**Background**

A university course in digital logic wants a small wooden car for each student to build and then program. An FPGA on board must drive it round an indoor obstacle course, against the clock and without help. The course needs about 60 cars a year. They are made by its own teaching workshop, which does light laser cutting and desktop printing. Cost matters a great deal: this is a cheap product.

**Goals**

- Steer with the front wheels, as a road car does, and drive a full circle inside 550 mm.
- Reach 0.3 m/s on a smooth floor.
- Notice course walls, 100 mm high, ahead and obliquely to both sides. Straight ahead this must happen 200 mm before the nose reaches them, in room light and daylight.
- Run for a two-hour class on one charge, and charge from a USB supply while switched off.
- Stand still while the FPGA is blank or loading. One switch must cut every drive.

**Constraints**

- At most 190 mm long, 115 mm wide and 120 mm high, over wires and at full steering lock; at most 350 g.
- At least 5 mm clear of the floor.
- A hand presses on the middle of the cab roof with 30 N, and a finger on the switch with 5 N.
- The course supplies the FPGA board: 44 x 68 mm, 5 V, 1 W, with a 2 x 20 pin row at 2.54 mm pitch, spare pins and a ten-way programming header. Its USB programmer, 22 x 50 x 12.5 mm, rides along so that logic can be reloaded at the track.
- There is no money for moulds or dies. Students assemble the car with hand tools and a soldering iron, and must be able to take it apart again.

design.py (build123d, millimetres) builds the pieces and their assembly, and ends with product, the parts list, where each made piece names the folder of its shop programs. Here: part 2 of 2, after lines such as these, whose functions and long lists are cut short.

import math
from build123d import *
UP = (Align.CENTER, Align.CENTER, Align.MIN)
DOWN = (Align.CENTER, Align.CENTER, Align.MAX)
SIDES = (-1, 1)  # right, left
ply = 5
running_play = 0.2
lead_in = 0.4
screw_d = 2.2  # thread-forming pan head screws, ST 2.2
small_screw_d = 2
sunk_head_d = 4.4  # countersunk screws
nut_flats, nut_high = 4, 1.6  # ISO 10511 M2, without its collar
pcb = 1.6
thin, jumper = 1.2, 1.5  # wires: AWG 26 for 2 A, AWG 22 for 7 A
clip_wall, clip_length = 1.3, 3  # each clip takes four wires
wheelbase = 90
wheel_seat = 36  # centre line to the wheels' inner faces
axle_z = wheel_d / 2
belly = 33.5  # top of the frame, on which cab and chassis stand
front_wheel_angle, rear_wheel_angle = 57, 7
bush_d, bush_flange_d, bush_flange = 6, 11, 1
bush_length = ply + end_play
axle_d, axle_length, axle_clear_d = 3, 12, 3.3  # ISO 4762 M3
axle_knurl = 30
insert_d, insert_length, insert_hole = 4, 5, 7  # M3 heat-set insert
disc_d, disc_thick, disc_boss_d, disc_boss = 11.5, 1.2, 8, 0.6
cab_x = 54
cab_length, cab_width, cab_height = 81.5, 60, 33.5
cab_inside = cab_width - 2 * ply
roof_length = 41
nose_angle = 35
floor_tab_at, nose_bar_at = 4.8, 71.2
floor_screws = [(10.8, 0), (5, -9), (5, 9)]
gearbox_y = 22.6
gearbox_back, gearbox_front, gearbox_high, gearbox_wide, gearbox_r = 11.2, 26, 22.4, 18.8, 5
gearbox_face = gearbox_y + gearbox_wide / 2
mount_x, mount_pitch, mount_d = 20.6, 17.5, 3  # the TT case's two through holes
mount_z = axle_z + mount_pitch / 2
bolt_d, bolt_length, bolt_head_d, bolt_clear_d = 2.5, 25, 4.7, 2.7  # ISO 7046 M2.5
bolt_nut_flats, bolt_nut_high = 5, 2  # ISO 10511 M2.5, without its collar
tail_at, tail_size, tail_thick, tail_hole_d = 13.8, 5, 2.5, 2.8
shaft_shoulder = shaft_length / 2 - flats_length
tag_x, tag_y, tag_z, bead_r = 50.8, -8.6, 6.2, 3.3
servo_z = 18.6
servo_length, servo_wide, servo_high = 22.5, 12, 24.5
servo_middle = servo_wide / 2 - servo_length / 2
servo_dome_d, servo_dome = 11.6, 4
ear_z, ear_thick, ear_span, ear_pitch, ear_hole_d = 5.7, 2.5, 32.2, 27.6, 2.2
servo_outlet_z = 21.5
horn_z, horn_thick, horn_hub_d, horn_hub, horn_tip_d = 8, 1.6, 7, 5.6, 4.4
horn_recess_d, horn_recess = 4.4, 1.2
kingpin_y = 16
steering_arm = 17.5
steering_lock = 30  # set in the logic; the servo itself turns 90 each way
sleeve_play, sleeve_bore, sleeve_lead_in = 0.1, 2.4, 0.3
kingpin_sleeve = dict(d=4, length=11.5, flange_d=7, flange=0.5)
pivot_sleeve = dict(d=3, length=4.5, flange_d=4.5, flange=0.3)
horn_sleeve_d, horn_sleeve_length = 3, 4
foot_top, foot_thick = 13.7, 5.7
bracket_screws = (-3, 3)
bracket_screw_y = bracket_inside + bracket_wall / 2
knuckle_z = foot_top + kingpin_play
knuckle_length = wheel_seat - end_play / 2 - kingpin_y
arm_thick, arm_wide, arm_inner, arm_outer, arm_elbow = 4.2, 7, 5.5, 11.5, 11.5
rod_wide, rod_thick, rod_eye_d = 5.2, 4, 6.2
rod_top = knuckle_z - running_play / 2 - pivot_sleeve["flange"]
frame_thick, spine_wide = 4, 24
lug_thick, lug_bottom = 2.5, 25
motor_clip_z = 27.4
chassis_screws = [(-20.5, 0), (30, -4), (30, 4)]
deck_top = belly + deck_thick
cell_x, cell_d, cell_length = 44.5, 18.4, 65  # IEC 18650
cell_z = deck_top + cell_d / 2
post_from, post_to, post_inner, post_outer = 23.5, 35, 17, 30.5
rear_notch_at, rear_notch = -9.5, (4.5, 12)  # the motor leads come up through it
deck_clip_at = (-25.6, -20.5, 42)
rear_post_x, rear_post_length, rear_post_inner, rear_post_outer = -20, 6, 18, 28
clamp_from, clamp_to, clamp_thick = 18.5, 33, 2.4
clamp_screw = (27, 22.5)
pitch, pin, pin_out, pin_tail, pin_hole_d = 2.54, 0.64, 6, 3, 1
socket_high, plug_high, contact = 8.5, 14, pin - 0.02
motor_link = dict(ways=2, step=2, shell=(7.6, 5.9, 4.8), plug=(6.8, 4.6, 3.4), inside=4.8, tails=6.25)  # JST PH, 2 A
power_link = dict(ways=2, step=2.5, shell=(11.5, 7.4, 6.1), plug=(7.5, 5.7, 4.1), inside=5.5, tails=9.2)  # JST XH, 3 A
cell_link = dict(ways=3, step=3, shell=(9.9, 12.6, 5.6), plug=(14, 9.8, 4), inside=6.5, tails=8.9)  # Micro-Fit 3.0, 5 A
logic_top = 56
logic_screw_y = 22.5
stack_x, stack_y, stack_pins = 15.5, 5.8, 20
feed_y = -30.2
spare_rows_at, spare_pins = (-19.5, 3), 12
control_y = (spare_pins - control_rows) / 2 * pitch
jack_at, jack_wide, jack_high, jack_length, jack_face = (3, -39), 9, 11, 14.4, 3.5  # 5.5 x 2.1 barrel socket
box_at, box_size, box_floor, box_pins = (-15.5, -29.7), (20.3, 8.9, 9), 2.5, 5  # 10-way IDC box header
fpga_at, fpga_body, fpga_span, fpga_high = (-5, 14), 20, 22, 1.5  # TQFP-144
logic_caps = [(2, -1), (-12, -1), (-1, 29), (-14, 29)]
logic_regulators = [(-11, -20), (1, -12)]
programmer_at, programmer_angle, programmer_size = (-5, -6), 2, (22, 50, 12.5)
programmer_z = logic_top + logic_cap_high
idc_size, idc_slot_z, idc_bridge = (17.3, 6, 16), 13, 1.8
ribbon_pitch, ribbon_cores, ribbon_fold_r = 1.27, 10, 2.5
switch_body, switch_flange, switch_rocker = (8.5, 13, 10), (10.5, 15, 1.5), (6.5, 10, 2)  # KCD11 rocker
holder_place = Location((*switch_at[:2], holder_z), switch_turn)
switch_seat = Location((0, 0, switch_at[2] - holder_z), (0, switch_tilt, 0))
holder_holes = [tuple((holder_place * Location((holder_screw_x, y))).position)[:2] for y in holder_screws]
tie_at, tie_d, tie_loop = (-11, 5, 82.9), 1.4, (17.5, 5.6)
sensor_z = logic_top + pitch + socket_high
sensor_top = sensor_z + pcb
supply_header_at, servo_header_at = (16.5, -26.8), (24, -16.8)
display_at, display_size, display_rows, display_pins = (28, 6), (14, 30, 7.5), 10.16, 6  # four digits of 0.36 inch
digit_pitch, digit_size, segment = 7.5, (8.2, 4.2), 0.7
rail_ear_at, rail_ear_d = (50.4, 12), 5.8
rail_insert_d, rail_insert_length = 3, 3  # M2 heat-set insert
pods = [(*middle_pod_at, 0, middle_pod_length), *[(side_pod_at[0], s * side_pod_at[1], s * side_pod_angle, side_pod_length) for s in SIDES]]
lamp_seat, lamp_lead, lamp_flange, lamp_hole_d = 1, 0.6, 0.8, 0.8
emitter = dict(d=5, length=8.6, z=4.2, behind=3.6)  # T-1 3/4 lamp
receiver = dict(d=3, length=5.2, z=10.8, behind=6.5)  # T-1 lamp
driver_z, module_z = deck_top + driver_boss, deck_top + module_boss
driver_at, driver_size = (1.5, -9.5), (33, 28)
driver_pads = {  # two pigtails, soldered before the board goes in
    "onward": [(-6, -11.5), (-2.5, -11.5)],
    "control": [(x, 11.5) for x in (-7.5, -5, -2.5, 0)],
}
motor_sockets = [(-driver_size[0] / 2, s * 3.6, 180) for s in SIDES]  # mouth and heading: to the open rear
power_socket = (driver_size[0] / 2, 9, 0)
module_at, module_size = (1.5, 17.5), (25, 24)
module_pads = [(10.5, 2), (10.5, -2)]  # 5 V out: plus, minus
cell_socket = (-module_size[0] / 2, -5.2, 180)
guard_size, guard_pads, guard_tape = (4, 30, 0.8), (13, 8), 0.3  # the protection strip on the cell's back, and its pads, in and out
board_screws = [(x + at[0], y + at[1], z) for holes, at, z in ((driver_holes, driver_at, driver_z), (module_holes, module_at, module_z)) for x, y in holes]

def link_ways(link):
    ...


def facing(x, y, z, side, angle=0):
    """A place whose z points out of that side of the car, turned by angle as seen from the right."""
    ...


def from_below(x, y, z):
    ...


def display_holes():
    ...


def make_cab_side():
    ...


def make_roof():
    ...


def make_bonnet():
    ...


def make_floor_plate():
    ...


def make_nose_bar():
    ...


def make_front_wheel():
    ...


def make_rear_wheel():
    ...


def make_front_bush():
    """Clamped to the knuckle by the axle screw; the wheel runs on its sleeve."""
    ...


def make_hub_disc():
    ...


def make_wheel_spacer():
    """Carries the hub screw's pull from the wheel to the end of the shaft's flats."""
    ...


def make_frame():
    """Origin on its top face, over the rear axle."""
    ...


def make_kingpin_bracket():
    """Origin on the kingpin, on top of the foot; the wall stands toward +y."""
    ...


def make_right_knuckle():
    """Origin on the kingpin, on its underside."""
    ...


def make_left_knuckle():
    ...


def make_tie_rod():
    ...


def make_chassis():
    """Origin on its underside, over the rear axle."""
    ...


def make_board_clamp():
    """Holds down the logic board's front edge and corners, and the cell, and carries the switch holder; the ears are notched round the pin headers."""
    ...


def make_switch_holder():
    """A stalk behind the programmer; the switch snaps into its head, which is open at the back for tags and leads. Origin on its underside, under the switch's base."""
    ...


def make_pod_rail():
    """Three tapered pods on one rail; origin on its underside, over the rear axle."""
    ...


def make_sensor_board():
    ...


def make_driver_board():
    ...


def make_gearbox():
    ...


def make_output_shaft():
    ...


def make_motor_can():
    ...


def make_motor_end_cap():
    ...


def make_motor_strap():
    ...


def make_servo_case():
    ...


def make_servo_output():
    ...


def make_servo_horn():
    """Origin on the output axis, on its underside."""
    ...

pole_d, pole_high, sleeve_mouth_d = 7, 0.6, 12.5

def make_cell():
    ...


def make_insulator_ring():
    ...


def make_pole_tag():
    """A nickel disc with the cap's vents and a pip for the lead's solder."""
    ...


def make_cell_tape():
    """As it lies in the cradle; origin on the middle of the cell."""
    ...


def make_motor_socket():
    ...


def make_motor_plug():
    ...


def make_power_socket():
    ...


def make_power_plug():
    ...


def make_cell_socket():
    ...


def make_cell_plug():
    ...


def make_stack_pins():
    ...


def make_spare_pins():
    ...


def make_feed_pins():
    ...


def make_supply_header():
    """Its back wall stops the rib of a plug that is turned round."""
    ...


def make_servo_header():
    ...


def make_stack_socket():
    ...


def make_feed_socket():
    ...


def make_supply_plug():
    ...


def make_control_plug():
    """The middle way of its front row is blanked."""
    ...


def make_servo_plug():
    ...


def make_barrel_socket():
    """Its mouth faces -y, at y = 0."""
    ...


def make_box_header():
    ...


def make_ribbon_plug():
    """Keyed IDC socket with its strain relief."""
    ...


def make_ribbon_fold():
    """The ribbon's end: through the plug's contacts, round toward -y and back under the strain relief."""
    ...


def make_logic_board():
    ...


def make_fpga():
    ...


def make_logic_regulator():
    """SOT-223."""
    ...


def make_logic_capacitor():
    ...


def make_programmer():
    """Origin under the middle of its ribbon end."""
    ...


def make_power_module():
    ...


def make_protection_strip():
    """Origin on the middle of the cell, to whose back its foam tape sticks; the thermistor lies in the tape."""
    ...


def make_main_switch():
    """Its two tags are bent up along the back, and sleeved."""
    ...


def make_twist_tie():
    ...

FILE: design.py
# ---------------------------------------------------------------- bought: parts on the sensor board


def make_display():
    high, wide = digit_size
    with BuildPart() as display:
        Box(*display_size, align=UP)
        with Locations(*display_holes()):
            Cylinder(lamp_lead / 2, pin_tail, align=DOWN)
        with BuildSketch(Plane.XY.offset(display_size[2])):
            with GridLocations(1, digit_pitch, 1, 4):
                with GridLocations(high / 2, 1, 3, 1):
                    Rectangle(segment, wide - segment - running_play)
                with GridLocations(high / 2, wide, 2, 2):
                    Rectangle(high / 2 - segment, segment)
                with Locations((-high / 2, -wide / 2 - segment * 1.5)):
                    Circle(segment / 2)
        extrude(amount=-running_play, mode=Mode.SUBTRACT)
    return display.part


def leaded_lamp(d, length, z, behind):
    """A lamp that looks along +x from the back of its pod, its leads bent down through the board at z = 0."""
    with BuildPart(mode=Mode.PRIVATE) as lamp:
        with Locations(Plane.YZ.offset(lamp_seat - 1)):
            with Locations((0, z)):
                Cylinder((d + lamp_flange) / 2, 1, align=UP)
                Cylinder(d / 2, length - d / 2, align=UP)
        with Locations((lamp_seat - 1 + length - d / 2, 0, z)):
            Sphere(d / 2, rotation=(0, 90, 0))
        for s in SIDES:
            with BuildLine(Plane.XZ.offset(s * pitch / 2)) as lead:
                FilletPolyline((-behind, -pin_tail), (-behind, z), (lamp_seat / 2, z), radius=1.5)
            with BuildSketch(Plane((-behind, -s * pitch / 2, -pin_tail))):
                Circle(lamp_lead / 2)
            sweep(path=lead.line)
    return lamp.part


def make_emitter():
    return leaded_lamp(**emitter)


def make_receiver():
    return leaded_lamp(**receiver)


# ---------------------------------------------------------------- bought: screws


def tapping_screw(d, length):
    """Pan head with a cross recess."""
    head_r, head_high = 0.95 * d, 0.83 * d
    with BuildPart() as screw:
        with BuildSketch(Plane.XZ):
            Polygon((0, -length), (0.09 * d, -length), (d / 2, 0.8 * d - length), (d / 2, 0), (head_r, 0), (head_r, 0.48 * d), (0.64 * d, head_high), (0, head_high), align=None)
        revolve(axis=Axis.Z)
        with Locations((0, 0, head_high)):
            Box(d, d / 4, d / 2, align=DOWN, mode=Mode.SUBTRACT)
            Box(d / 4, d, d / 2, align=DOWN, mode=Mode.SUBTRACT)
    return screw.part


def make_sunk_screw():
    """Countersunk head with a cross recess, 2.2 x 10."""
    length, head_r = 10, sunk_head_d / 2
    with BuildPart() as screw:
        with BuildSketch(Plane.XZ):
            Polygon((0, -length), (0.1, -length), (screw_d / 2, 1.2 * screw_d - length), (screw_d / 2, screw_d / 2 - head_r), (head_r, 0), (0, 0), align=None)
        revolve(axis=Axis.Z)
        Box(screw_d, screw_d / 4, screw_d / 2, align=DOWN, mode=Mode.SUBTRACT)
        Box(screw_d / 4, screw_d, screw_d / 2, align=DOWN, mode=Mode.SUBTRACT)
    return screw.part


def make_lug_screw():
    """ISO 7046 M2.5."""
    with BuildPart() as screw:
        with BuildSketch(Plane.XZ):
            Polygon((0, -bolt_length), (bolt_d / 2, -bolt_length), (bolt_d / 2, (bolt_d - bolt_head_d) / 2), (bolt_head_d / 2, 0), (0, 0), align=None)
        revolve(axis=Axis.Z)
        Box(bolt_d, bolt_d / 4, bolt_d / 2, align=DOWN, mode=Mode.SUBTRACT)
        Box(bolt_d / 4, bolt_d, bolt_d / 2, align=DOWN, mode=Mode.SUBTRACT)
    return screw.part


def make_axle_screw():
    with BuildPart() as screw:
        Cylinder(5.5 / 2, axle_d, align=UP)
        chamfer(screw.edges().sort_by(Axis.Z)[-1], 0.25)
        with BuildSketch():
            with PolarLocations(5.5 / 2, axle_knurl):
                RegularPolygon(0.12, 4)
        extrude(amount=0.75 * axle_d, mode=Mode.SUBTRACT)
        Cylinder(axle_d / 2, axle_length, align=DOWN)
        with BuildSketch(Plane.XY.offset(axle_d)):
            RegularPolygon(2.5 / 2, 6, major_radius=False)
        extrude(amount=-1.6, mode=Mode.SUBTRACT)
    return screw.part


def machine_screw(length):
    """ISO 7045 M2."""
    with BuildPart() as screw:
        Cylinder(small_screw_d, 1.6, align=UP)
        chamfer(screw.edges().sort_by(Axis.Z)[-1], 0.8)
        Cylinder(small_screw_d / 2, length, align=DOWN)
        with Locations((0, 0, 1.6)):
            Box(2, 0.5, 1, align=DOWN, mode=Mode.SUBTRACT)
            Box(0.5, 2, 1, align=DOWN, mode=Mode.SUBTRACT)
    return screw.part


def lock_nut(d, flats, high):
    """ISO 10511."""
    with BuildPart() as nut:
        with BuildSketch():
            RegularPolygon(flats / 2, 6, major_radius=False)
        extrude(amount=high)
        Cylinder(0.9 * d, 1.1 * d, align=UP)  # nylon collar
        Hole(d / 2)
    return nut.part


def flanged_sleeve(d, length, flange_d, flange):
    """Origin on the flange's inner face."""
    with BuildPart() as sleeve:
        Cylinder(d / 2, length, align=UP)
        Cylinder(flange_d / 2, flange, align=DOWN)
        Hole(sleeve_bore / 2)
    return sleeve.part


def make_horn_sleeve():
    with BuildPart() as sleeve:
        Cylinder(horn_sleeve_d / 2, horn_sleeve_length, align=UP)
        Hole(small_screw_d / 2)
    return sleeve.part


def heat_set_insert(d, length, thread_d):
    with BuildPart() as insert:
        Cylinder(d / 2, length, align=DOWN)
        Hole(thread_d / 2)
    return insert.part


# ---------------------------------------------------------------- assembly


if __name__ == "__main__":
    wheel_out = wheel_seat + ply
    stub = kingpin_y + knuckle_length
    rod_x = wheelbase + steering_arm
    cell_middle = Location((cell_x, 0, cell_z))
    cell_place = facing(cell_x, cell_length / 2, cell_z, -1)
    motor_places = [Location((0, s * gearbox_y, axle_z)) for s in SIDES]
    shaft_places = [place * Location((0, 0, 0), (0, -rear_wheel_angle, 0)) for place in motor_places]
    pod_places = [Location((x, y, sensor_top), angle) for x, y, angle, _ in pods]
    programmer_place = Location((*programmer_at, programmer_z), programmer_angle)
    box_plug_place = Location((*box_at, logic_top + box_floor))
    programmer_plug_place = programmer_place * Location((0, pin_out + lead_in, programmer_size[2] / 2), (90, 0, 0))
    switch_place = holder_place * switch_seat
    control_plug_at = (spare_rows_at[0], spare_rows_at[1] + control_y)
    driver_face, module_face = Location((*driver_at, driver_z + pcb)), Location((*module_at, module_z + pcb))
    motor_socket_places = [driver_face * Location((x, y), heading) for x, y, heading in motor_sockets]
    power_socket_place, cell_socket_place = (face * Location((x, y), heading) for face, (x, y, heading) in ((driver_face, power_socket), (module_face, cell_socket)))
    pivot_z = rod_top + pivot_sleeve["flange"]

    side, front_wheel, rear_wheel, bush, disc = make_cab_side(), make_front_wheel(), make_rear_wheel(), make_front_bush(), make_hub_disc()
    bracket, axle_screw, sunk_screw, insert = make_kingpin_bracket(), make_axle_screw(), make_sunk_screw(), heat_set_insert(insert_d, insert_length, axle_d)
    gearbox, shaft, can, end_cap, strap = make_gearbox(), make_output_shaft(), make_motor_can(), make_motor_end_cap(), make_motor_strap()
    lamp, eye, capacitor, regulator, idc = make_emitter(), make_receiver(), make_logic_capacitor(), make_logic_regulator(), make_ribbon_plug()
    screw = {length: tapping_screw(screw_d, length) for length in (6.5, 8, 9.5, 19)}
    small_screw, spacer, rail_insert = tapping_screw(small_screw_d, 6), make_wheel_spacer(), heat_set_insert(rail_insert_d, rail_insert_length, small_screw_d)
    servo_ears = [wheelbase + servo_middle + s * ear_pitch / 2 for s in SIDES]

    assembly = Compound(children=[
        Location((0, 0, belly)) * make_frame(),  # Frame-1
        # Cab
        *[facing(cab_x, y, belly, -1) * side for y in (-cab_inside / 2, cab_width / 2)],  # Cab side
        Location((cab_x, 0, belly + cab_height - ply)) * make_roof(),  # Roof-1
        Location((cab_x + roof_length, 0, belly + cab_height), (0, nose_angle, 0)) * Location((0, 0, -ply)) * make_bonnet(),  # Bonnet-1
        Location((cab_x, 0, belly)) * make_floor_plate(),  # Floor plate-1
        Plane.YZ.offset(cab_x + nose_bar_at - ply / 2).location * Location((0, belly)) * make_nose_bar(),  # Nose bar-1
        *[from_below(cab_x + x, y, belly - frame_thick) * screw[9.5] for x, y in floor_screws],  # Cab screw
        # Steering
        Location((wheelbase, 0, servo_z)) * make_servo_case(),  # Servo case-1
        Location((wheelbase, 0, servo_z)) * make_servo_output(),  # Servo output-1
        *[Location((x, 0, belly - nut_high)) * lock_nut(small_screw_d, nut_flats, nut_high) for x in servo_ears],  # Servo nut
        *[from_below(x, 0, servo_z + ear_z) * machine_screw(10) for x in servo_ears],  # Servo screw
        Location((wheelbase, 0, horn_z)) * make_servo_horn(),  # Servo horn-1
        from_below(wheelbase, 0, horn_z + horn_recess) * small_screw,  # Horn screw-1
        from_below(rod_x, 0, horn_z) * machine_screw(5),  # Horn pin-1
        Location((rod_x, 0, horn_z + horn_thick)) * make_horn_sleeve(),  # Horn sleeve-1
        *[Location((wheelbase, s * kingpin_y, foot_top), 90 + s * 90) * bracket for s in SIDES],  # Kingpin bracket
        *[Location((wheelbase + x, s * bracket_screw_y, belly)) * screw[9.5] for s in SIDES for x in bracket_screws],  # Bracket screw
        Location((wheelbase, -kingpin_y, knuckle_z)) * make_right_knuckle(),  # Right knuckle-1
        Location((wheelbase, kingpin_y, knuckle_z)) * make_left_knuckle(),  # Left knuckle-1
        *[Location((wheelbase, s * kingpin_y, foot_top - foot_thick)) * flanged_sleeve(**kingpin_sleeve) for s in SIDES],  # Kingpin sleeve
        *[from_below(wheelbase, s * kingpin_y, foot_top - foot_thick - kingpin_sleeve["flange"]) * screw[19] for s in SIDES],  # Kingpin
        Location((rod_x, 0, rod_top - rod_thick)) * make_tie_rod(),  # Tie rod-1
        *[Location((rod_x, s * kingpin_y, pivot_z)) * flanged_sleeve(**pivot_sleeve) for s in SIDES],  # Pivot sleeve
        *[Location((rod_x, s * kingpin_y, pivot_z + pivot_sleeve["length"])) * screw[9.5] for s in SIDES],  # Pivot screw
        # Front wheels
        *[facing(wheelbase, s * stub, axle_z, s) * insert for s in SIDES],  # Axle insert
        *[facing(wheelbase, s * stub, axle_z, s) * bush for s in SIDES],  # Front bush
        *[facing(wheelbase, s * wheel_seat, axle_z, s, front_wheel_angle) * front_wheel for s in SIDES],  # Front wheel
        *[facing(wheelbase, s * (stub + bush_length + bush_flange), axle_z, s) * axle_screw for s in SIDES],  # Axle screw
        # Rear drive
        *[place * gearbox for place in motor_places],  # Gearbox
        *[place * can for place in motor_places],  # Motor can
        *[place * end_cap for place in motor_places],  # Motor end cap
        *[place * strap for place in motor_places],  # Motor strap
        *[place * shaft for place in shaft_places],  # Output shaft
        *[facing(mount_x, s * (gearbox_face + lug_thick), mount_z, s) * make_lug_screw() for s in SIDES],  # Lug screw
        *[facing(mount_x, s * (gearbox_face - gearbox_wide), mount_z, -s) * lock_nut(bolt_d, bolt_nut_flats, bolt_nut_high) for s in SIDES],  # Lug nut
        *[facing(-tail_at, s * (gearbox_y + tail_thick / 2), axle_z, s) * screw[8] for s in SIDES],  # Tail screw
        *[facing(0, s * (gearbox_y + shaft_shoulder), axle_z, s, rear_wheel_angle) * spacer for s in SIDES],  # Wheel spacer
        *[facing(0, s * wheel_seat, axle_z, s, rear_wheel_angle) * rear_wheel for s in SIDES],  # Rear wheel
        *[facing(0, s * wheel_out, axle_z, s) * disc for s in SIDES],  # Hub disc
        *[facing(0, s * (wheel_out + disc_thick + disc_boss), axle_z, s) * sunk_screw for s in SIDES],  # Hub screw
        # Chassis, cell and the boards on the deck
        Location((0, 0, belly)) * make_chassis(),  # Chassis-1
        *[Location((x, y, deck_top)) * screw[9.5] for x, y in chassis_screws],  # Chassis screw
        cell_middle * make_cell_tape(),  # Cell tape-1
        cell_place * make_cell(),  # Cell-1
        cell_place * Location((0, 0, cell_length - pole_high)) * make_insulator_ring(),  # Insulator ring-1
        *[facing(cell_x, s * cell_length / 2, cell_z, s) * make_pole_tag() for s in SIDES],  # Pole tag
        cell_middle * make_protection_strip(),  # Protection strip-1
        Location((*driver_at, driver_z)) * make_driver_board(),  # Driver board-1
        Location((*module_at, module_z)) * make_power_module(),  # Power module-1
        *[place * make_motor_socket() for place in motor_socket_places],  # Motor socket
        *[place * make_motor_plug() for place in motor_socket_places],  # Motor plug
        power_socket_place * make_power_socket(),  # Power socket-1
        power_socket_place * make_power_plug(),  # Power plug-1
        cell_socket_place * make_cell_socket(),  # Cell socket-1
        cell_socket_place * make_cell_plug(),  # Cell plug-1
        *[Location((x, y, z + pcb)) * screw[6.5] for x, y, z in board_screws],  # Board screw
        # Logic board
        Location((0, 0, logic_top)) * make_logic_board(),  # Logic board-1
        Location((*fpga_at, logic_top)) * make_fpga(),  # FPGA-1
        *[Location((x, y, logic_top)) * regulator for x, y in logic_regulators],  # Logic regulator
        *[Location((x, y, logic_top)) * capacitor for x, y in logic_caps],  # Logic capacitor
        Location((*jack_at, logic_top)) * make_barrel_socket(),  # Barrel socket-1
        Location((*box_at, logic_top)) * make_box_header(),  # Box header-1
        Location((stack_x, stack_y, logic_top)) * make_stack_pins(),  # Stack pins-1
        Location((stack_x, feed_y, logic_top)) * make_feed_pins(),  # Feed pins-1
        Location((*spare_rows_at, logic_top)) * make_spare_pins(),  # Spare pins-1
        *[Location((rear_post_x, s * logic_screw_y, logic_top)) * screw[8] for s in SIDES],  # Logic screw
        Location((0, 0, logic_top)) * make_board_clamp(),  # Board clamp-1
        *[Location((clamp_screw[0], s * clamp_screw[1], logic_top + clamp_thick)) * sunk_screw for s in SIDES],  # Clamp screw
        Location((*control_plug_at, logic_top + pitch)) * make_control_plug(),  # Control plug-1
        # Programmer and main switch
        programmer_place * make_programmer(),  # Programmer-1
        *[place * idc for place in (box_plug_place, programmer_plug_place)],  # Ribbon plug
        box_plug_place * Location((0, -idc_size[1] / 2, idc_slot_z - ribbon_fold_r)) * make_ribbon_fold(),  # Ribbon fold-1
        Location(tie_at) * make_twist_tie(),  # Twist tie-1
        holder_place * make_switch_holder(),  # Switch holder-1
        *[from_below(x, y, logic_top) * screw[8] for x, y in holder_holes],  # Holder screw
        switch_place * make_main_switch(),  # Main switch-1
        # Sensor board
        Location((0, 0, sensor_z)) * make_sensor_board(),  # Sensor board-1
        Location((stack_x, stack_y, logic_top + pitch)) * make_stack_socket(),  # Stack socket-1
        Location((stack_x, feed_y, logic_top + pitch)) * make_feed_socket(),  # Feed socket-1
        Location((*supply_header_at, sensor_top)) * make_supply_header(),  # Supply header-1
        Location((*servo_header_at, sensor_top)) * make_servo_header(),  # Servo header-1
        Location((*supply_header_at, sensor_top + pitch)) * make_supply_plug(),  # Supply plug-1
        Location((*servo_header_at, sensor_top + pitch), 180) * make_servo_plug(),  # Servo plug-1
        Location((*display_at, sensor_top)) * make_display(),  # Display-1
        Location((0, 0, sensor_top)) * make_pod_rail(),  # Pod rail-1
        *[place * lamp for place in pod_places],  # Emitter
        *[place * eye for place in pod_places],  # Receiver
        *[from_below(rail_ear_at[0], s * rail_ear_at[1], sensor_top) * rail_insert for s in SIDES],  # Rail insert
        *[from_below(rail_ear_at[0], s * rail_ear_at[1], sensor_z) * machine_screw(5) for s in SIDES],  # Rail screw
    ])

    # ------------------------------------------------------------ product

    def copies(name, count):
        return [f"{name}-{k + 1}" for k in range(count)]

    def put(names, way, travel):
        return {"put": names, "from": way, "travel": travel}

    def made(folder, material, finish):
        return {"folder": folder, "material": material, "finish": finish}

    def bought(name, finish, material, grams):
        return {"bought": name, "finish": finish, "material": material, "grams": grams}

    def thread(male, d, step, z0, z1):
        return {"male": male, "d": d, "pitch": step, "from": [0, 0, z0], "to": [0, 0, z1]}

    def hinge(name, on, moves, at, axis, **more):
        return {"name": name, "type": "hinge", "on": on, "moves": moves, "at": list(at), "axis": list(axis), **more}

    above, below, ahead, behind, right, left = [0, 0, 1], [0, 0, -1], [1, 0, 0], [-1, 0, 0], [0, -1, 0], [0, 1, 0]
    wood, white, red, black = "teak", "#e4e1da plastic", "#a3101c plastic", "#141416 plastic"
    gearmotor = "TT gear motor 48:1, 6 V, 1 A at stall"
    servo = "9 g micro servo 4.8 V 0.18 N m"
    logic = "FPGA minimum system board 5 V 1 W"
    power_module = "5 V 3 A boost and 1 A charger module with thermistor input and cell socket"
    ribbon = "10-way IDC ribbon lead"
    lock = [-steering_lock, steering_lock]
    motor_parts = ("Gearbox", "Motor can", "Motor end cap", "Motor strap", "Output shaft")
    logic_parts = ["Logic board-1", "FPGA-1", *copies("Logic regulator", 2), *copies("Logic capacitor", 4), "Barrel socket-1", "Box header-1", "Stack pins-1", "Feed pins-1", "Spare pins-1"]
    driver_sockets = ["Power socket-1", *copies("Motor socket", 2)]
    lamps = copies("Emitter", 3) + copies("Receiver", 3)
    soldered = ["Stack socket-1", "Feed socket-1", "Supply header-1", "Servo header-1", "Display-1", *lamps]

    def lead(d, finish, points, start, end):
        """One core through these points; it leaves along start and arrives along end."""
        points = [Vector(point) for point in points]
        ways = [Vector(start), *[(b - a).normalized() + (c - b).normalized() for a, b, c in zip(points, points[1:], points[2:])], Vector(end)]
        return {"d": d, "finish": finish, "through": [["body", list(point), list(way.normalized())] for point, way in zip(points, ways)]}

    def flat_lead(d, finishes, rows, start, end, firsts=None):
        """Cores side by side; a row is a point on the middle line and the step from one core to the next. firsts: where each core starts, if not in a row."""
        middle = (len(finishes) - 1) / 2
        return [lead(d, finish, (firsts[k:k + 1] if firsts else []) + [Vector(point) + Vector(step) * (k - middle) for point, step in rows], start, end) for k, finish in enumerate(finishes)]

    def on(place, *at):
        return (place * Location(at)).position

    def plug_way(place, link, k):
        """Where a wire enters a side-entry plug."""
        return on(place, link["plug"][0] - link["inside"] - 1, link_ways(link)[k], link["shell"][2] / 2)

    def cell_lead(finish, side):
        """From a pole, clear of the cell's rim, through the post's channel to the protection strip."""
        points = [(cell_x, pole_y, cell_z), (38.5, 35.2, cell_z), (34.8, 33.4, cell_z), (guard_x, post_outer - 1, cell_z), (guard_x, post_outer - 2, cell_z), (guard_x, guard_pads[0], cell_z)]
        return lead(jumper, finish, [(x, side * y, z) for x, y, z in points], (-1, side * 0.3, 0), (0, -side, 0))

    def switch_tag(side):
        return on(switch_place, -switch_body[0] / 2 - 1, side * pitch, 7)

    def in_deck_clip(across, up):
        """A wire's way through the clip on the deck, from left to right."""
        x, y, z = deck_clip_at
        return [(x + across * jumper / 2, y + s * clip_length / 2, z + up * jumper / 2) for s in (1, -1)]

    def motor_lead(finish, side, tag, loop):
        """From a motor's tag round its end, back between the motors through the frame's clip, and up round the deck's rear edge to its plug."""
        start = (tag_x + bead_r, side * gearbox_y + tag_y, axle_z + tag * tag_z)
        end = plug_way(motor_socket_places[side > 0], motor_link, tag > 0)
        y, z = side * thin / 2, motor_clip_z - tag * thin / 2
        rear_y = rear_notch_at + 2.5 * side - 0.7 * tag
        way = [(32, 2 * y, z - 3.2), (10, y, z), (clip_length / 2, y, z), (-clip_length / 2, y, z), (-11, 3 * y - 3.5, z - 1), (-22.5, rear_y, z - 0.5), (-28, rear_y, 34), (-23.5, end.Y, 43.5)]
        return lead(thin, finish, [start, *loop, *way, end], (1, -side, -tag / 4), ahead)

    red_pvc, black_pvc, white_pvc, grey_pvc = "#b3121b plastic", "#151515 plastic", "#d8d2c4 plastic", "#b4ab9c plastic"
    guard_face = cell_x - cell_d / 2 - guard_tape - guard_size[2]
    guard_x = guard_face - jumper / 2
    pole_y = cell_length / 2 + pole_high + jumper / 2
    plug_mouth = sensor_top + pitch + plug_high - 1
    across = (ribbon_pitch, 0, 0)
    ribbon_line = [(box_at[0], box_at[1] + idc_size[1] / 2, logic_top + box_floor + idc_slot_z), (-15, -17, 75), (-13.5, -6, 80), (-11.5, 2, 83), (-10.8, 8, 84.6), (-10.5, 16, 88), (-10, 23, 89.5),
                   (-10, 28, 84.5), (-10, 23, 79.8), (-10.5, 14, 80.8), (-11, 5, 81.6), (-9, -5, 80.5), (-6.5, -14, 77.5), (-5, -18.4, 71), (-5, -18, 66)]
    servo_line = [((wheelbase + servo_wide / 2, 0, servo_z + servo_outlet_z), (0, thin, 0)), ((100, 0.5, 44.5), (0, thin, 0)), ((97, 3, 51.5), (0.3, 1.2, 0)), ((89, 7, 55), (0.5, 1.1, 0)),
                  ((72, 15, 57.5), (0.3, 0.8, -0.9)), ((56, 20, 58.5), (0, 0, -thin)), ((46, 26, 60), (-0.5, -0.5, -1)), ((37, 34.5, 63.5), (-0.9, -0.2, -0.8)), ((32, 38, 70.5), (-1, -0.5, -0.5)),
                  ((28, 31, 80.5), (-0.9, -0.6, -0.6)), ((26, 19, 90), (-1, -0.3, -0.6)), ((25, 7, 96), (-thin, 0, -0.3)), ((24, -3, 97), (-1.3, 0, 0)), ((24, -12.5, 94), (-1.8, 0, 0)), ((*servo_header_at, plug_mouth), (-pitch, 0, 0))]
    control_ways = [(control_plug_at[0] + s * pitch / 2, control_plug_at[1] + row * pitch, logic_top + pitch + plug_high - 1) for row in SIDES for s in SIDES[::-1]]
    control_line = [((-20.5, 16.5, 86), (-0.5, 1.2, 0)), ((-17, 20, 95), (-0.6, 1.1, 0)), ((-9, 24, 102), (-0.7, 1, 0)), ((3, 30, 105), (-0.7, 1, 0)),
                    ((15, 36, 104), (-0.7, 1, 0)), ((23, 42, 96), (-0.7, 1, 0)), ((27, 46, 84), (-0.7, 1, 0)), ((27.5, 47, 72), (-0.7, 1, 0)), ((24, 44, 57), (-0.8, 0.9, 0)), ((13, 36, 49.5), (-1, 0.8, 0)),
                    ((4, 22, 49.5), (-1.3, 0.4, 0)), ((1, 13, 50.4), (-1.5, 0, 0)), ((-1, 5, 49.4), (-2, 0, 0)),
                    (on(driver_face, *(Vector(driver_pads["control"][0]) + Vector(driver_pads["control"][-1])) / 2), Vector(driver_pads["control"][0]) - Vector(driver_pads["control"][1]))]
    cell_line = [((guard_face, guard_pads[1], cell_z), (0, 1.8, 0)), ((27, 9, 47.5), (0, 1.6, 0)), ((17, 12, 52.5), (0, 1.6, 0)), ((2, 12, 52.6), (-0.4, 1.6, 0)), ((-11, 3, 52.6), (-0.8, 1.4, 0)), ((-22.5, -3, 51.5), (0, 1.6, 0)),
                 ((-31, 4.5, 48.5), (1.6, 0, 0)), ((-23.5, 12, 46.2), (0, -2, 0)), (plug_way(cell_socket_place, cell_link, 1), (0, -cell_link["step"], 0))]

    # Rails:
    #   3.7 V, 1.1 A running, 4.5 A peak from a cell at 3.0 V: cell -> protection strip on its back (5 A) -> cell plug (plus, thermistor, minus) -> power module.
    #   Charging, 1 A, with the switch off and all loads dead: USB-C socket of the power module, from the left.
    #   5 V, 2.4 A peak of the module's 3 A: module -> red lead -> main switch -> black lead -> power plug of the driver board. The switch is the stop button and cuts all drives.
    #   5 V, 1 A peak: driver board, resettable fuse (holds 1.1 A, trips at 2.2 A) -> white and black pair -> supply header of the sensor board, reverse guard -> servo header.
    #   4.7 V, 0.3 A: behind a Schottky diode, with 470 uF of its own -> regulator, and feed socket to the logic board. The diode keeps the barrel socket from feeding servo and motors.
    #   3.3 V, 0.1 A: regulator on the sensor board -> emitters, receivers, light cell and lamps. The logic board has its own regulators.
    # Loads and inputs:
    #   Gearmotors: each on its own bridge of the driver board's DRV8848, held to 0.68 A at a start, jam or reversal, by a red and a black lead and a motor plug. The logic slows the inner one in a turn, to 60% at full lock.
    #     The four inputs come from the logic board's spare pins by the arched lead. No brakes or encoders.
    #   Servo, 0.7 A: its own driver; 5 V and the FPGA's pulse by the three-core lead from the servo header.
    #   Emitters' switch, receivers, light cell, buttons, mode switch, lamps and display (470 ohms a segment): FPGA pins through the stack socket. The programmer reaches the box header by the ribbon.
    cables = [
        cell_lead(red_pvc, -1),
        cell_lead(black_pvc, 1),
        *flat_lead(jumper, [red_pvc, white_pvc, black_pvc], cell_line, behind, ahead),
        lead(jumper, red_pvc, [switch_tag(1), (-3, 41, 87), (-13, 41, 88.5), (-25, 34, 82.5), (-32, 19, 67), (-34, 0, 53), (-29, -12.5, 45), *in_deck_clip(-1, 1), (-25, -30, 42.5), (-17, -34.5, 43.5),
                               (-4, -34.5, 46), (8, -30, 48), (13, -20, 49.5), (13, -5, 50.5), (12.5, 8, 49.5), (12.2, 15, 49.5), on(module_face, *module_pads[0])], (-0.8, -0.3, 0.4), below),
        lead(jumper, black_pvc, [switch_tag(-1), (-3, 36.5, 85.5), (-12, 38, 86.3), (-23, 32.5, 81), (-30.5, 18.5, 66), (-34, 0, 50.5), (-30.5, -12.5, 42.5), *in_deck_clip(-1, -1), (-23.5, -30.5, 39.5), (-11, -31, 41.5),
                                 (4, -30, 44.5), (14, -25, 46), (23, -15.5, 46), (28.5, -8, 45), (25, -2.6, 44.3), plug_way(power_socket_place, power_link, 0)], (-0.8, -0.4, 0.3), behind),
        lead(jumper, black_pvc, [on(module_face, *module_pads[1]), (17, 15, 48.5), (24.5, 13, 46), (28.5, 7, 44.5), (25, 1.6, 44.2), plug_way(power_socket_place, power_link, 1)], above, behind),
        lead(jumper, white_pvc, [(supply_header_at[0] - pitch / 2, supply_header_at[1], plug_mouth), (10, -25, 91), (-3, -19, 91.5), (-14, -14, 87.5), (-24, -11, 79), (-28, -10, 70), (-28, -8, 56), (-26, -12, 46),
                                 *in_deck_clip(1, -1), (-23.5, -28.5, 42), (-16, -31, 43), (-9.5, -30.5, 46), (-5, -25.5, 47), on(driver_face, *driver_pads["onward"][0])], above, below),
        lead(jumper, black_pvc, [(supply_header_at[0] + pitch / 2, supply_header_at[1], plug_mouth), (13, -27.5, 89.5), (1, -23.5, 89.5), (-12, -18, 88), (-22, -14.5, 81), (-26, -13, 72), (-26, -11, 58), (-25, -13, 48),
                                 *in_deck_clip(1, 1), (-24.5, -29, 45.5), (-18, -34, 47), (-6, -35, 49), (2, -31, 50.5), (3, -25, 47.5), on(driver_face, *driver_pads["onward"][1])], above, below),
        motor_lead(red_pvc, -1, -1, [(57.4, -25, 13.5), (58.3, -17, 16), (55.5, -10, 19.5), (47, -4, 23)]),
        motor_lead(black_pvc, -1, 1, [(56, -27, 21), (55.8, -22.5, 13), (59.5, -15.5, 10.5), (62, -9, 14), (56, -2.5, 18.5)]),
        motor_lead(red_pvc, 1, -1, [(58, 7.5, 14.5), (53, 3.2, 18), (44, 4.5, 23.5)]),
        motor_lead(black_pvc, 1, 1, [(58, 8, 25), (53, 2.5, 22.5), (44, 1.5, 21.5)]),
        *flat_lead(thin, ["#4a2c22 plastic", red_pvc, "#e08a14 plastic"], servo_line, ahead, below),
        *flat_lead(thin, [black_pvc, "#55555c plastic", "#3a2a26 plastic", "#1e2a44 plastic"], control_line, above, below, control_ways),
        *flat_lead(thin, [grey_pvc] * (ribbon_cores - 1) + [red_pvc], [(point, across) for point in ribbon_line], left, below),
    ]

    product = {
        "name": "FPGA-controlled wooden rover",
        "yearly": 60,  # an estimate: one for each student of the course
        "pieces": {
            "Cab side": made("cab_side", "plywood", wood),
            "Roof": made("roof", "plywood", wood),
            "Bonnet": made("bonnet", "plywood", wood),
            "Floor plate": made("floor_plate", "plywood", wood),
            "Nose bar": made("nose_bar", "plywood", wood),
            "Front wheel": made("front_wheel", "plywood", wood),
            "Rear wheel": made("rear_wheel", "plywood", wood),
            "Front bush": made("front_bush", "PETG", white),
            "Hub disc": made("hub_disc", "PETG", white),
            "Wheel spacer": made("wheel_spacer", "PETG", white),
            "Frame": made("frame", "PETG", white),
            "Kingpin bracket": made("kingpin_bracket", "PETG", white),
            "Right knuckle": made("right_knuckle", "PETG", white),
            "Left knuckle": made("left_knuckle", "PETG", white),
            "Tie rod": made("tie_rod", "PETG", white),
            "Chassis": made("chassis", "PETG", red),
            "Board clamp": made("board_clamp", "PETG", red),
            "Switch holder": made("switch_holder", "ABS", black),
            "Pod rail": made("pod_rail", "ABS", black),
            "Sensor board": made("sensor_board", "FR4", "#1f6b3c plastic"),
            "Driver board": made("driver_board", "FR4", "#1f6b3c plastic"),
            "Gearbox": bought(gearmotor, "#e8b80c plastic", "ABS", 10.5),
            "Motor can": bought(gearmotor, "zinc steel", "steel DC01", 14),
            "Motor end cap": bought(gearmotor, "#2a2c33 plastic", "PA6", 1.5),
            "Motor strap": bought(gearmotor, "#c4bfb2 plastic", "PVC", 1),
            "Output shaft": bought(gearmotor, white, "acetal (POM)", 2),
            "Servo case": bought(servo, "#1c1a22 plastic", "ABS", 11),
            "Servo output": bought(servo, white, "acetal (POM)", 1),
            "Servo horn": bought("single-arm servo horn, 20 teeth", black, "PA6", 0.4),
            "Cell": bought("18650 Li-ion cell 3.7 V 2600 mAh", "#4fa58a plastic", "steel DC01", 45),
            "Insulator ring": bought("self-adhesive insulator ring 12 x 10", white, "PET", 0.03),
            "Pole tag": bought("nickel-plated weld tag 9.6 x 0.2", "nickel", "steel DC01", 0.15),
            "Cell tape": bought("double-sided acrylic foam tape 40 x 18 x 0.5, stretch-release", grey_pvc, "foam", 0.2),
            "Protection strip": bought("1S protection board 5 A with DW01 chip and 10k thermistor, self-adhesive", "#1f6b3c plastic", "FR4", 0.3),
            "Power module": bought(power_module, "#1d3f8f paint", "FR4", 4),
            "Cell socket": bought(power_module, black, "PBT-GF30", 0.8),
            "Cell plug": bought("3-way Micro-Fit crimp plug, keyed, 5 A", black, "PA6", 0.7),
            "Power socket": bought("JST XH side-entry socket, 2-way, 3 A", white, "PA6", 0.3),
            "Power plug": bought("JST XH crimp plug, 2-way, 3 A", white, "PA6", 0.2),
            "Motor socket": bought("JST PH side-entry socket, 2-way, 2 A", white, "PA6", 0.15),
            "Motor plug": bought("JST PH crimp plug, 2-way, 2 A", white, "PA6", 0.1),
            "Logic board": bought(logic, "#7d5140 paint", "FR4", 10),
            "FPGA": bought(logic, black, "bakelite", 1.3),
            "Logic regulator": bought(logic, black, "bakelite", 0.1),
            "Logic capacitor": bought(logic, "aluminium", "aluminium 1050-H14", 0.2),
            "Barrel socket": bought(logic, black, "PBT-GF30", 1.3),
            "Box header": bought(logic, black, "PBT-GF30", 1.2),
            "Stack pins": bought(logic, black, "PBT-GF30", 2.4),
            "Feed pins": bought(logic, black, "PBT-GF30", 0.1),
            "Spare pins": bought(logic, black, "PBT-GF30", 1.4),
            "Programmer": bought("USB JTAG programmer", "#77787c plastic", "ABS", 13),
            "Ribbon plug": bought("10-way IDC socket with strain relief", black, "PBT-GF30", 1.5),
            "Ribbon fold": bought(ribbon, "#b4ab9c plastic", "PVC", 0.2),
            "Twist tie": bought("twist tie", "#d9d0ba plastic", "PVC", 0.2),
            "Main switch": bought("KCD11 snap-in rocker switch 6 A", black, "PA6", 2),
            "Stack socket": bought("pin socket 2 x 20, 2.54 mm, 3 A", black, "PBT-GF30", 3),
            "Feed socket": bought("pin socket 1 x 2, 2.54 mm, 3 A", black, "PBT-GF30", 0.2),
            "Supply header": bought("polarised pin header 1 x 2, 2.54 mm, 3 A", black, "PBT-GF30", 0.1),
            "Servo header": bought("pin header 1 x 3, 2.54 mm, 3 A", black, "PBT-GF30", 0.2),
            "Supply plug": bought("polarised 2-way crimp plug, 2.54 mm, 3 A", black, "PA6", 0.3),
            "Control plug": bought("2 x 3 crimp plug with key peg, 2.54 mm, 3 A", black, "PA6", 0.7),
            "Servo plug": bought("3-way crimp plug, 2.54 mm, 3 A", black, "PA6", 0.4),
            "Display": bought("four-digit LED display, 0.36 inch", "#c9c5bd plastic", "PC", 3.5),
            "Emitter": bought("5 mm infrared emitter 940 nm 20 mA", "#6d4a80 plastic", "acrylic", 0.3),
            "Receiver": bought("3 mm phototransistor SFH309FA with daylight filter", "#26262e plastic", "acrylic", 0.15),
            "Axle screw": {"bought": "ISO4762 M3x12", "finish": "zinc steel"},
            "Axle insert": {"bought": "INSERT M3x5"},
            "Kingpin": {"bought": "TAPPING 2.2x19"},
            "Kingpin sleeve": bought("flanged brass spacer sleeve 4 x 2.4 x 12", "brass", "brass C360", 0.9),
            "Pivot sleeve": bought("brass tubular rivet DIN 7340 A 3 x 0.3 x 4.5, left unset", "brass", "brass C260", 0.13),
            "Horn sleeve": {**bought("round brass spacer 3 x 4, tapped M2", "brass", "brass C360", 0.13), "threads": [thread(False, small_screw_d, 0.4, 0, horn_sleeve_length)]},
            "Lug screw": {**bought("ISO 7046 countersunk cross screw M2.5 x 25", "zinc steel", "cold-heading steel C10C", 0.9), "threads": [thread(True, bolt_d, 0.45, -bolt_d, -bolt_length)]},
            "Lug nut": {"bought": "ISO10511 M2.5"},
            "Rail insert": {"bought": "INSERT M2x3"},
            **{name: {"bought": "ISO7045 M2x5"} for name in ("Rail screw", "Horn pin")},
            "Servo screw": {"bought": "ISO7045 M2x10"},
            "Servo nut": {"bought": "ISO10511 M2"},
            "Horn screw": {"bought": "TAPPING 2x6"},
            "Board screw": {"bought": "TAPPING 2.2x6.5"},
            **{name: {"bought": "TAPPING 2.2x8"} for name in ("Tail screw", "Logic screw", "Holder screw")},
            **{name: {"bought": "TAPPING 2.2x9.5"} for name in ("Cab screw", "Bracket screw", "Chassis screw", "Pivot screw")},
            **{name: {"bought": "WOOD 2.2x10", "finish": "zinc steel"} for name in ("Hub screw", "Clamp screw")},
        },
        "bodies": {
            "body": ["Frame-1"],
            "horn": ["Servo output-1", "Servo horn-1", "Horn screw-1", "Horn pin-1", "Horn sleeve-1"],
            "tie rod": ["Tie rod-1", *copies("Pivot sleeve", 2), *copies("Pivot screw", 2)],
            "right knuckle": ["Right knuckle-1", "Kingpin-1", "Kingpin sleeve-1", "Axle insert-1", "Front bush-1", "Axle screw-1"],
            "left knuckle": ["Left knuckle-1", "Kingpin-2", "Kingpin sleeve-2", "Axle insert-2", "Front bush-2", "Axle screw-2"],
            "right front wheel": ["Front wheel-1"],
            "left front wheel": ["Front wheel-2"],
            "right rear wheel": ["Output shaft-1", "Wheel spacer-1", "Rear wheel-1", "Hub disc-1", "Hub screw-1"],
            "left rear wheel": ["Output shaft-2", "Wheel spacer-2", "Rear wheel-2", "Hub disc-2", "Hub screw-2"],
        },
        "joins": [
            *[[panel, wall, "glue"] for panel in ("Roof-1", "Bonnet-1", "Floor plate-1", "Nose bar-1") for wall in copies("Cab side", 2)],
            # The knurled inserts are melted in with an iron
            ["Axle insert-1", "Right knuckle-1", "press"],
            ["Axle insert-2", "Left knuckle-1", "press"],
            *[[part, "Pod rail-1", "press"] for part in copies("Rail insert", 2)],
            *[[f"Axle screw-{k}", f"Axle insert-{k}", "glue"] for k in (1, 2)],  # removable thread lock
            ["Horn pin-1", "Horn sleeve-1", "glue"],  # removable thread lock
            ["Main switch-1", "Switch holder-1", "snap"],
            *[[part, "Driver board-1", "solder"] for part in driver_sockets],
            ["Cell socket-1", "Power module-1", "solder"],
            *[[part, "Sensor board-1", "solder"] for part in soldered],
            *[[part, "Logic board-1", "solder"] for part in logic_parts[1:]],
            ["Ribbon fold-1", "Ribbon plug-1", "crimp"],  # the contacts cut through its insulation
            # Sockets and plugs push on and pull off by hand, and hold by their contact springs
            ["Stack socket-1", "Stack pins-1", "press"],
            ["Feed socket-1", "Feed pins-1", "press"],
            ["Supply plug-1", "Supply header-1", "press"],
            ["Servo plug-1", "Servo header-1", "press"],
            ["Control plug-1", "Spare pins-1", "press"],
            *[[part.replace("socket", "plug"), part, "press"] for part in (*driver_sockets, "Cell socket-1")],
            ["Ribbon plug-1", "Box header-1", "press"],
            ["Ribbon plug-2", "Programmer-1", "press"],
            *[["Cell tape-1", part, "glue"] for part in ("Chassis-1", "Cell-1")],
            ["Protection strip-1", "Cell-1", "glue"],
            ["Insulator ring-1", "Cell-1", "glue"],
            *[[tag, "Cell-1", "weld"] for tag in copies("Pole tag", 2)],
            *[["Programmer-1", part, "rests"] for part in copies("Logic capacitor", 4)],
        ],
        "joints": [
            hinge("steer", "body", "horn", (wheelbase, 0, servo_z - servo_dome), above, range=lock),
            hinge("horn pin", "horn", "tie rod", (rod_x, 0, rod_top - rod_thick / 2), above, range=lock),
            hinge("right kingpin", "body", "right knuckle", (wheelbase, -kingpin_y, foot_top - foot_thick / 2), above, range=lock),
            hinge("left kingpin", "body", "left knuckle", (wheelbase, kingpin_y, foot_top - foot_thick / 2), above, range=lock),
            hinge("right front", "right knuckle", "right front wheel", (wheelbase, -wheel_seat - ply / 2, axle_z), left),
            hinge("left front", "left knuckle", "left front wheel", (wheelbase, wheel_seat + ply / 2, axle_z), left),
            hinge("right rear", "body", "right rear wheel", (0, -gearbox_y, axle_z), left),
            hinge("left rear", "body", "left rear wheel", (0, gearbox_y, axle_z), left),
        ],
        "loops": [
            {"between": ["tie rod", "right knuckle"], "at": [rod_x, -kingpin_y, knuckle_z + arm_thick / 2], "axis": above},
            {"between": ["tie rod", "left knuckle"], "at": [rod_x, kingpin_y, knuckle_z + arm_thick / 2], "axis": above},
        ],
        "drives": [
            {"joint": "steer", "by": ["Servo case-1", "Servo output-1"], "rated": 0.06, "peak": 0.18, "speed": 500},
            # Each motor has its own bridge, whose 0.68 A limit gives two thirds of the 0.065 N m at stall
            {"joint": "right rear", "by": ["Gearbox-1", "Output shaft-1"], "rated": 0.025, "peak": 0.044, "speed": 1000},
            {"joint": "left rear", "by": ["Gearbox-2", "Output shaft-2"], "rated": 0.025, "peak": 0.044, "speed": 1000},
        ],
        "rolls": {"along": ahead, "wheels": [["right rear", "Rear wheel-1"], ["left rear", "Rear wheel-2"], ["right front", "Front wheel-1"], ["left front", "Front wheel-2"]]},
        "cables": cables,
        "order": [
            {"put": ["Frame-1"]},
            put(["Servo case-1", "Servo output-1"], below, 35),
            put(copies("Servo nut", 2), above, 20),
            put(copies("Servo screw", 2), below, 25),
            put(copies("Kingpin bracket", 2), below, 25),
            put(copies("Bracket screw", 4), above, 20),
            {"group": "right steering", "steps": [{"put": ["Right knuckle-1"]}, put(["Axle insert-1"], right, 10)]},
            put(["@right steering"], right, 25),
            {"group": "left steering", "steps": [{"put": ["Left knuckle-1"]}, put(["Axle insert-2"], left, 10)]},
            put(["@left steering"], left, 25),
            put(copies("Kingpin sleeve", 2), below, 15),
            put(copies("Kingpin", 2), below, 22),
            put(copies("Pivot sleeve", 2), below, 15),
            put(["Tie rod-1"], below, 15),
            put(copies("Pivot screw", 2), above, 30),
            {"group": "horn", "steps": [{"put": ["Servo horn-1"]}, put(["Horn sleeve-1"], above, 8), put(["Horn pin-1"], below, 8)]},
            put(["@horn"], below, 12),
            put(["Horn screw-1"], below, 12),
            *[{"put": [f"Lug nut-{k}"], "path": [[0, 8 * s, 0], [0, 0, -25]]} for k, s in enumerate(SIDES, 1)],
            put([f"{part}-1" for part in motor_parts], below, 30),
            put([f"{part}-2" for part in motor_parts], below, 30),
            put(["Lug screw-1", "Tail screw-1"], right, 25),
            put(["Lug screw-2", "Tail screw-2"], left, 25),
            {"group": "cab", "steps": [
                {"put": ["Floor plate-1"]},
                put(["Cab side-1"], above, 12),
                put(["Cab side-2"], above, 12),
                put(["Nose bar-1"], below, 12),
                put(["Roof-1"], above, 12),
                put(["Bonnet-1"], list(Vector(0, 0, 1).rotate(Axis.Y, nose_angle)), 15),
            ]},
            put(["@cab"], above, 20),
            put(copies("Cab screw", 3), below, 35),
            put(["Chassis-1"], above, 40),
            put(copies("Chassis screw", 3), above, 35),
            {"group": "driver", "steps": [{"put": ["Driver board-1"]}, put(driver_sockets, above, 10)]},
            put(["@driver"], above, 35),
            put(["Power module-1", "Cell socket-1"], above, 35),
            put(copies("Board screw", 5), above, 35),
            {"put": ["Power plug-1"], "path": [[8, 0, 0], [0, 0, 30]]},
            put(copies("Motor plug", 2), behind, 25),
            put(["Cell tape-1"], above, 35),
            {"group": "battery", "steps": [{"put": ["Cell-1"]}, put(["Insulator ring-1"], right, 5), put(["Pole tag-1"], right, 5), put(["Pole tag-2"], left, 5), put(["Protection strip-1"], behind, 5)]},
            put(["@battery"], above, 35),
            put(logic_parts, above, 20),
            put(copies("Logic screw", 2), above, 20),
            {"group": "clamp", "steps": [{"put": ["Board clamp-1"]}, put(["Switch holder-1"], above, 10), put(copies("Holder screw", 2), below, 12)]},
            put(["@clamp"], above, 15),
            put(copies("Clamp screw", 2), above, 20),
            {"group": "pods", "steps": [
                {"put": ["Pod rail-1"]},
                put(copies("Rail insert", 2), below, 8),
                *[put([f"{part}-{k + 1}"], list(Vector(-1, 0).rotate(Axis.Z, pod[2])), 10) for k, pod in enumerate(pods) for part in ("Emitter", "Receiver")],
            ]},
            {"group": "sensors", "steps": [
                {"put": ["Sensor board-1"]},
                put(["Stack socket-1", "Feed socket-1"], below, 10),
                put(["Supply header-1", "Servo header-1", "Display-1"], above, 15),
                put(["@pods"], above, 20),
                put(copies("Rail screw", 2), below, 15),
            ]},
            put(["@sensors"], above, 20),
            put(["Supply plug-1", "Servo plug-1", "Control plug-1"], above, 25),
            {"group": "download lead", "steps": [{"put": ["Programmer-1"]}, put(["Ribbon plug-2"], list(Vector(0, -1).rotate(Axis.Z, programmer_angle)), 12)]},
            put(["@download lead"], above, 30),
            {"group": "ribbon end", "steps": [{"put": ["Ribbon plug-1"]}, put(["Ribbon fold-1"], right, 8)]},
            put(["@ribbon end"], above, 25),
            {"put": ["Twist tie-1"], "in_place": "tied"},
            put(["Main switch-1"], list(Plane(switch_place).z_dir), 20),
            *[put([f"{part}-{k}"], way, 18) for k, way in ((1, right), (2, left)) for part in ("Wheel spacer", "Rear wheel", "Hub disc", "Hub screw", "Front wheel", "Front bush", "Axle screw")],
            put(["Cell plug-1"], behind, 30),
        ],
        "show": [
            {"move": {"roll": 90}, "seconds": 1.2},
            {"move": {"steer": steering_lock, "roll": 130}, "seconds": 0.9},
            {"move": {"steer": -steering_lock, "roll": 190}, "seconds": 1.3},
            {"move": {"steer": 0, "roll": 230}, "seconds": 0.9},
            {"move": {"roll": 0}, "seconds": 1.8},
        ],
        "spec": {
            "grams": 270,  # an estimate from its parts
            "volts": 5,
            "loads": [
                {"on": "Roof-1", "newtons": 30, "way": below},  # a hand pressing on the cab; it carries no payload
                {"on": "Main switch-1", "newtons": 5, "way": list(-Plane(switch_place).z_dir)},  # a finger on the rocker
            ],
        },
    }
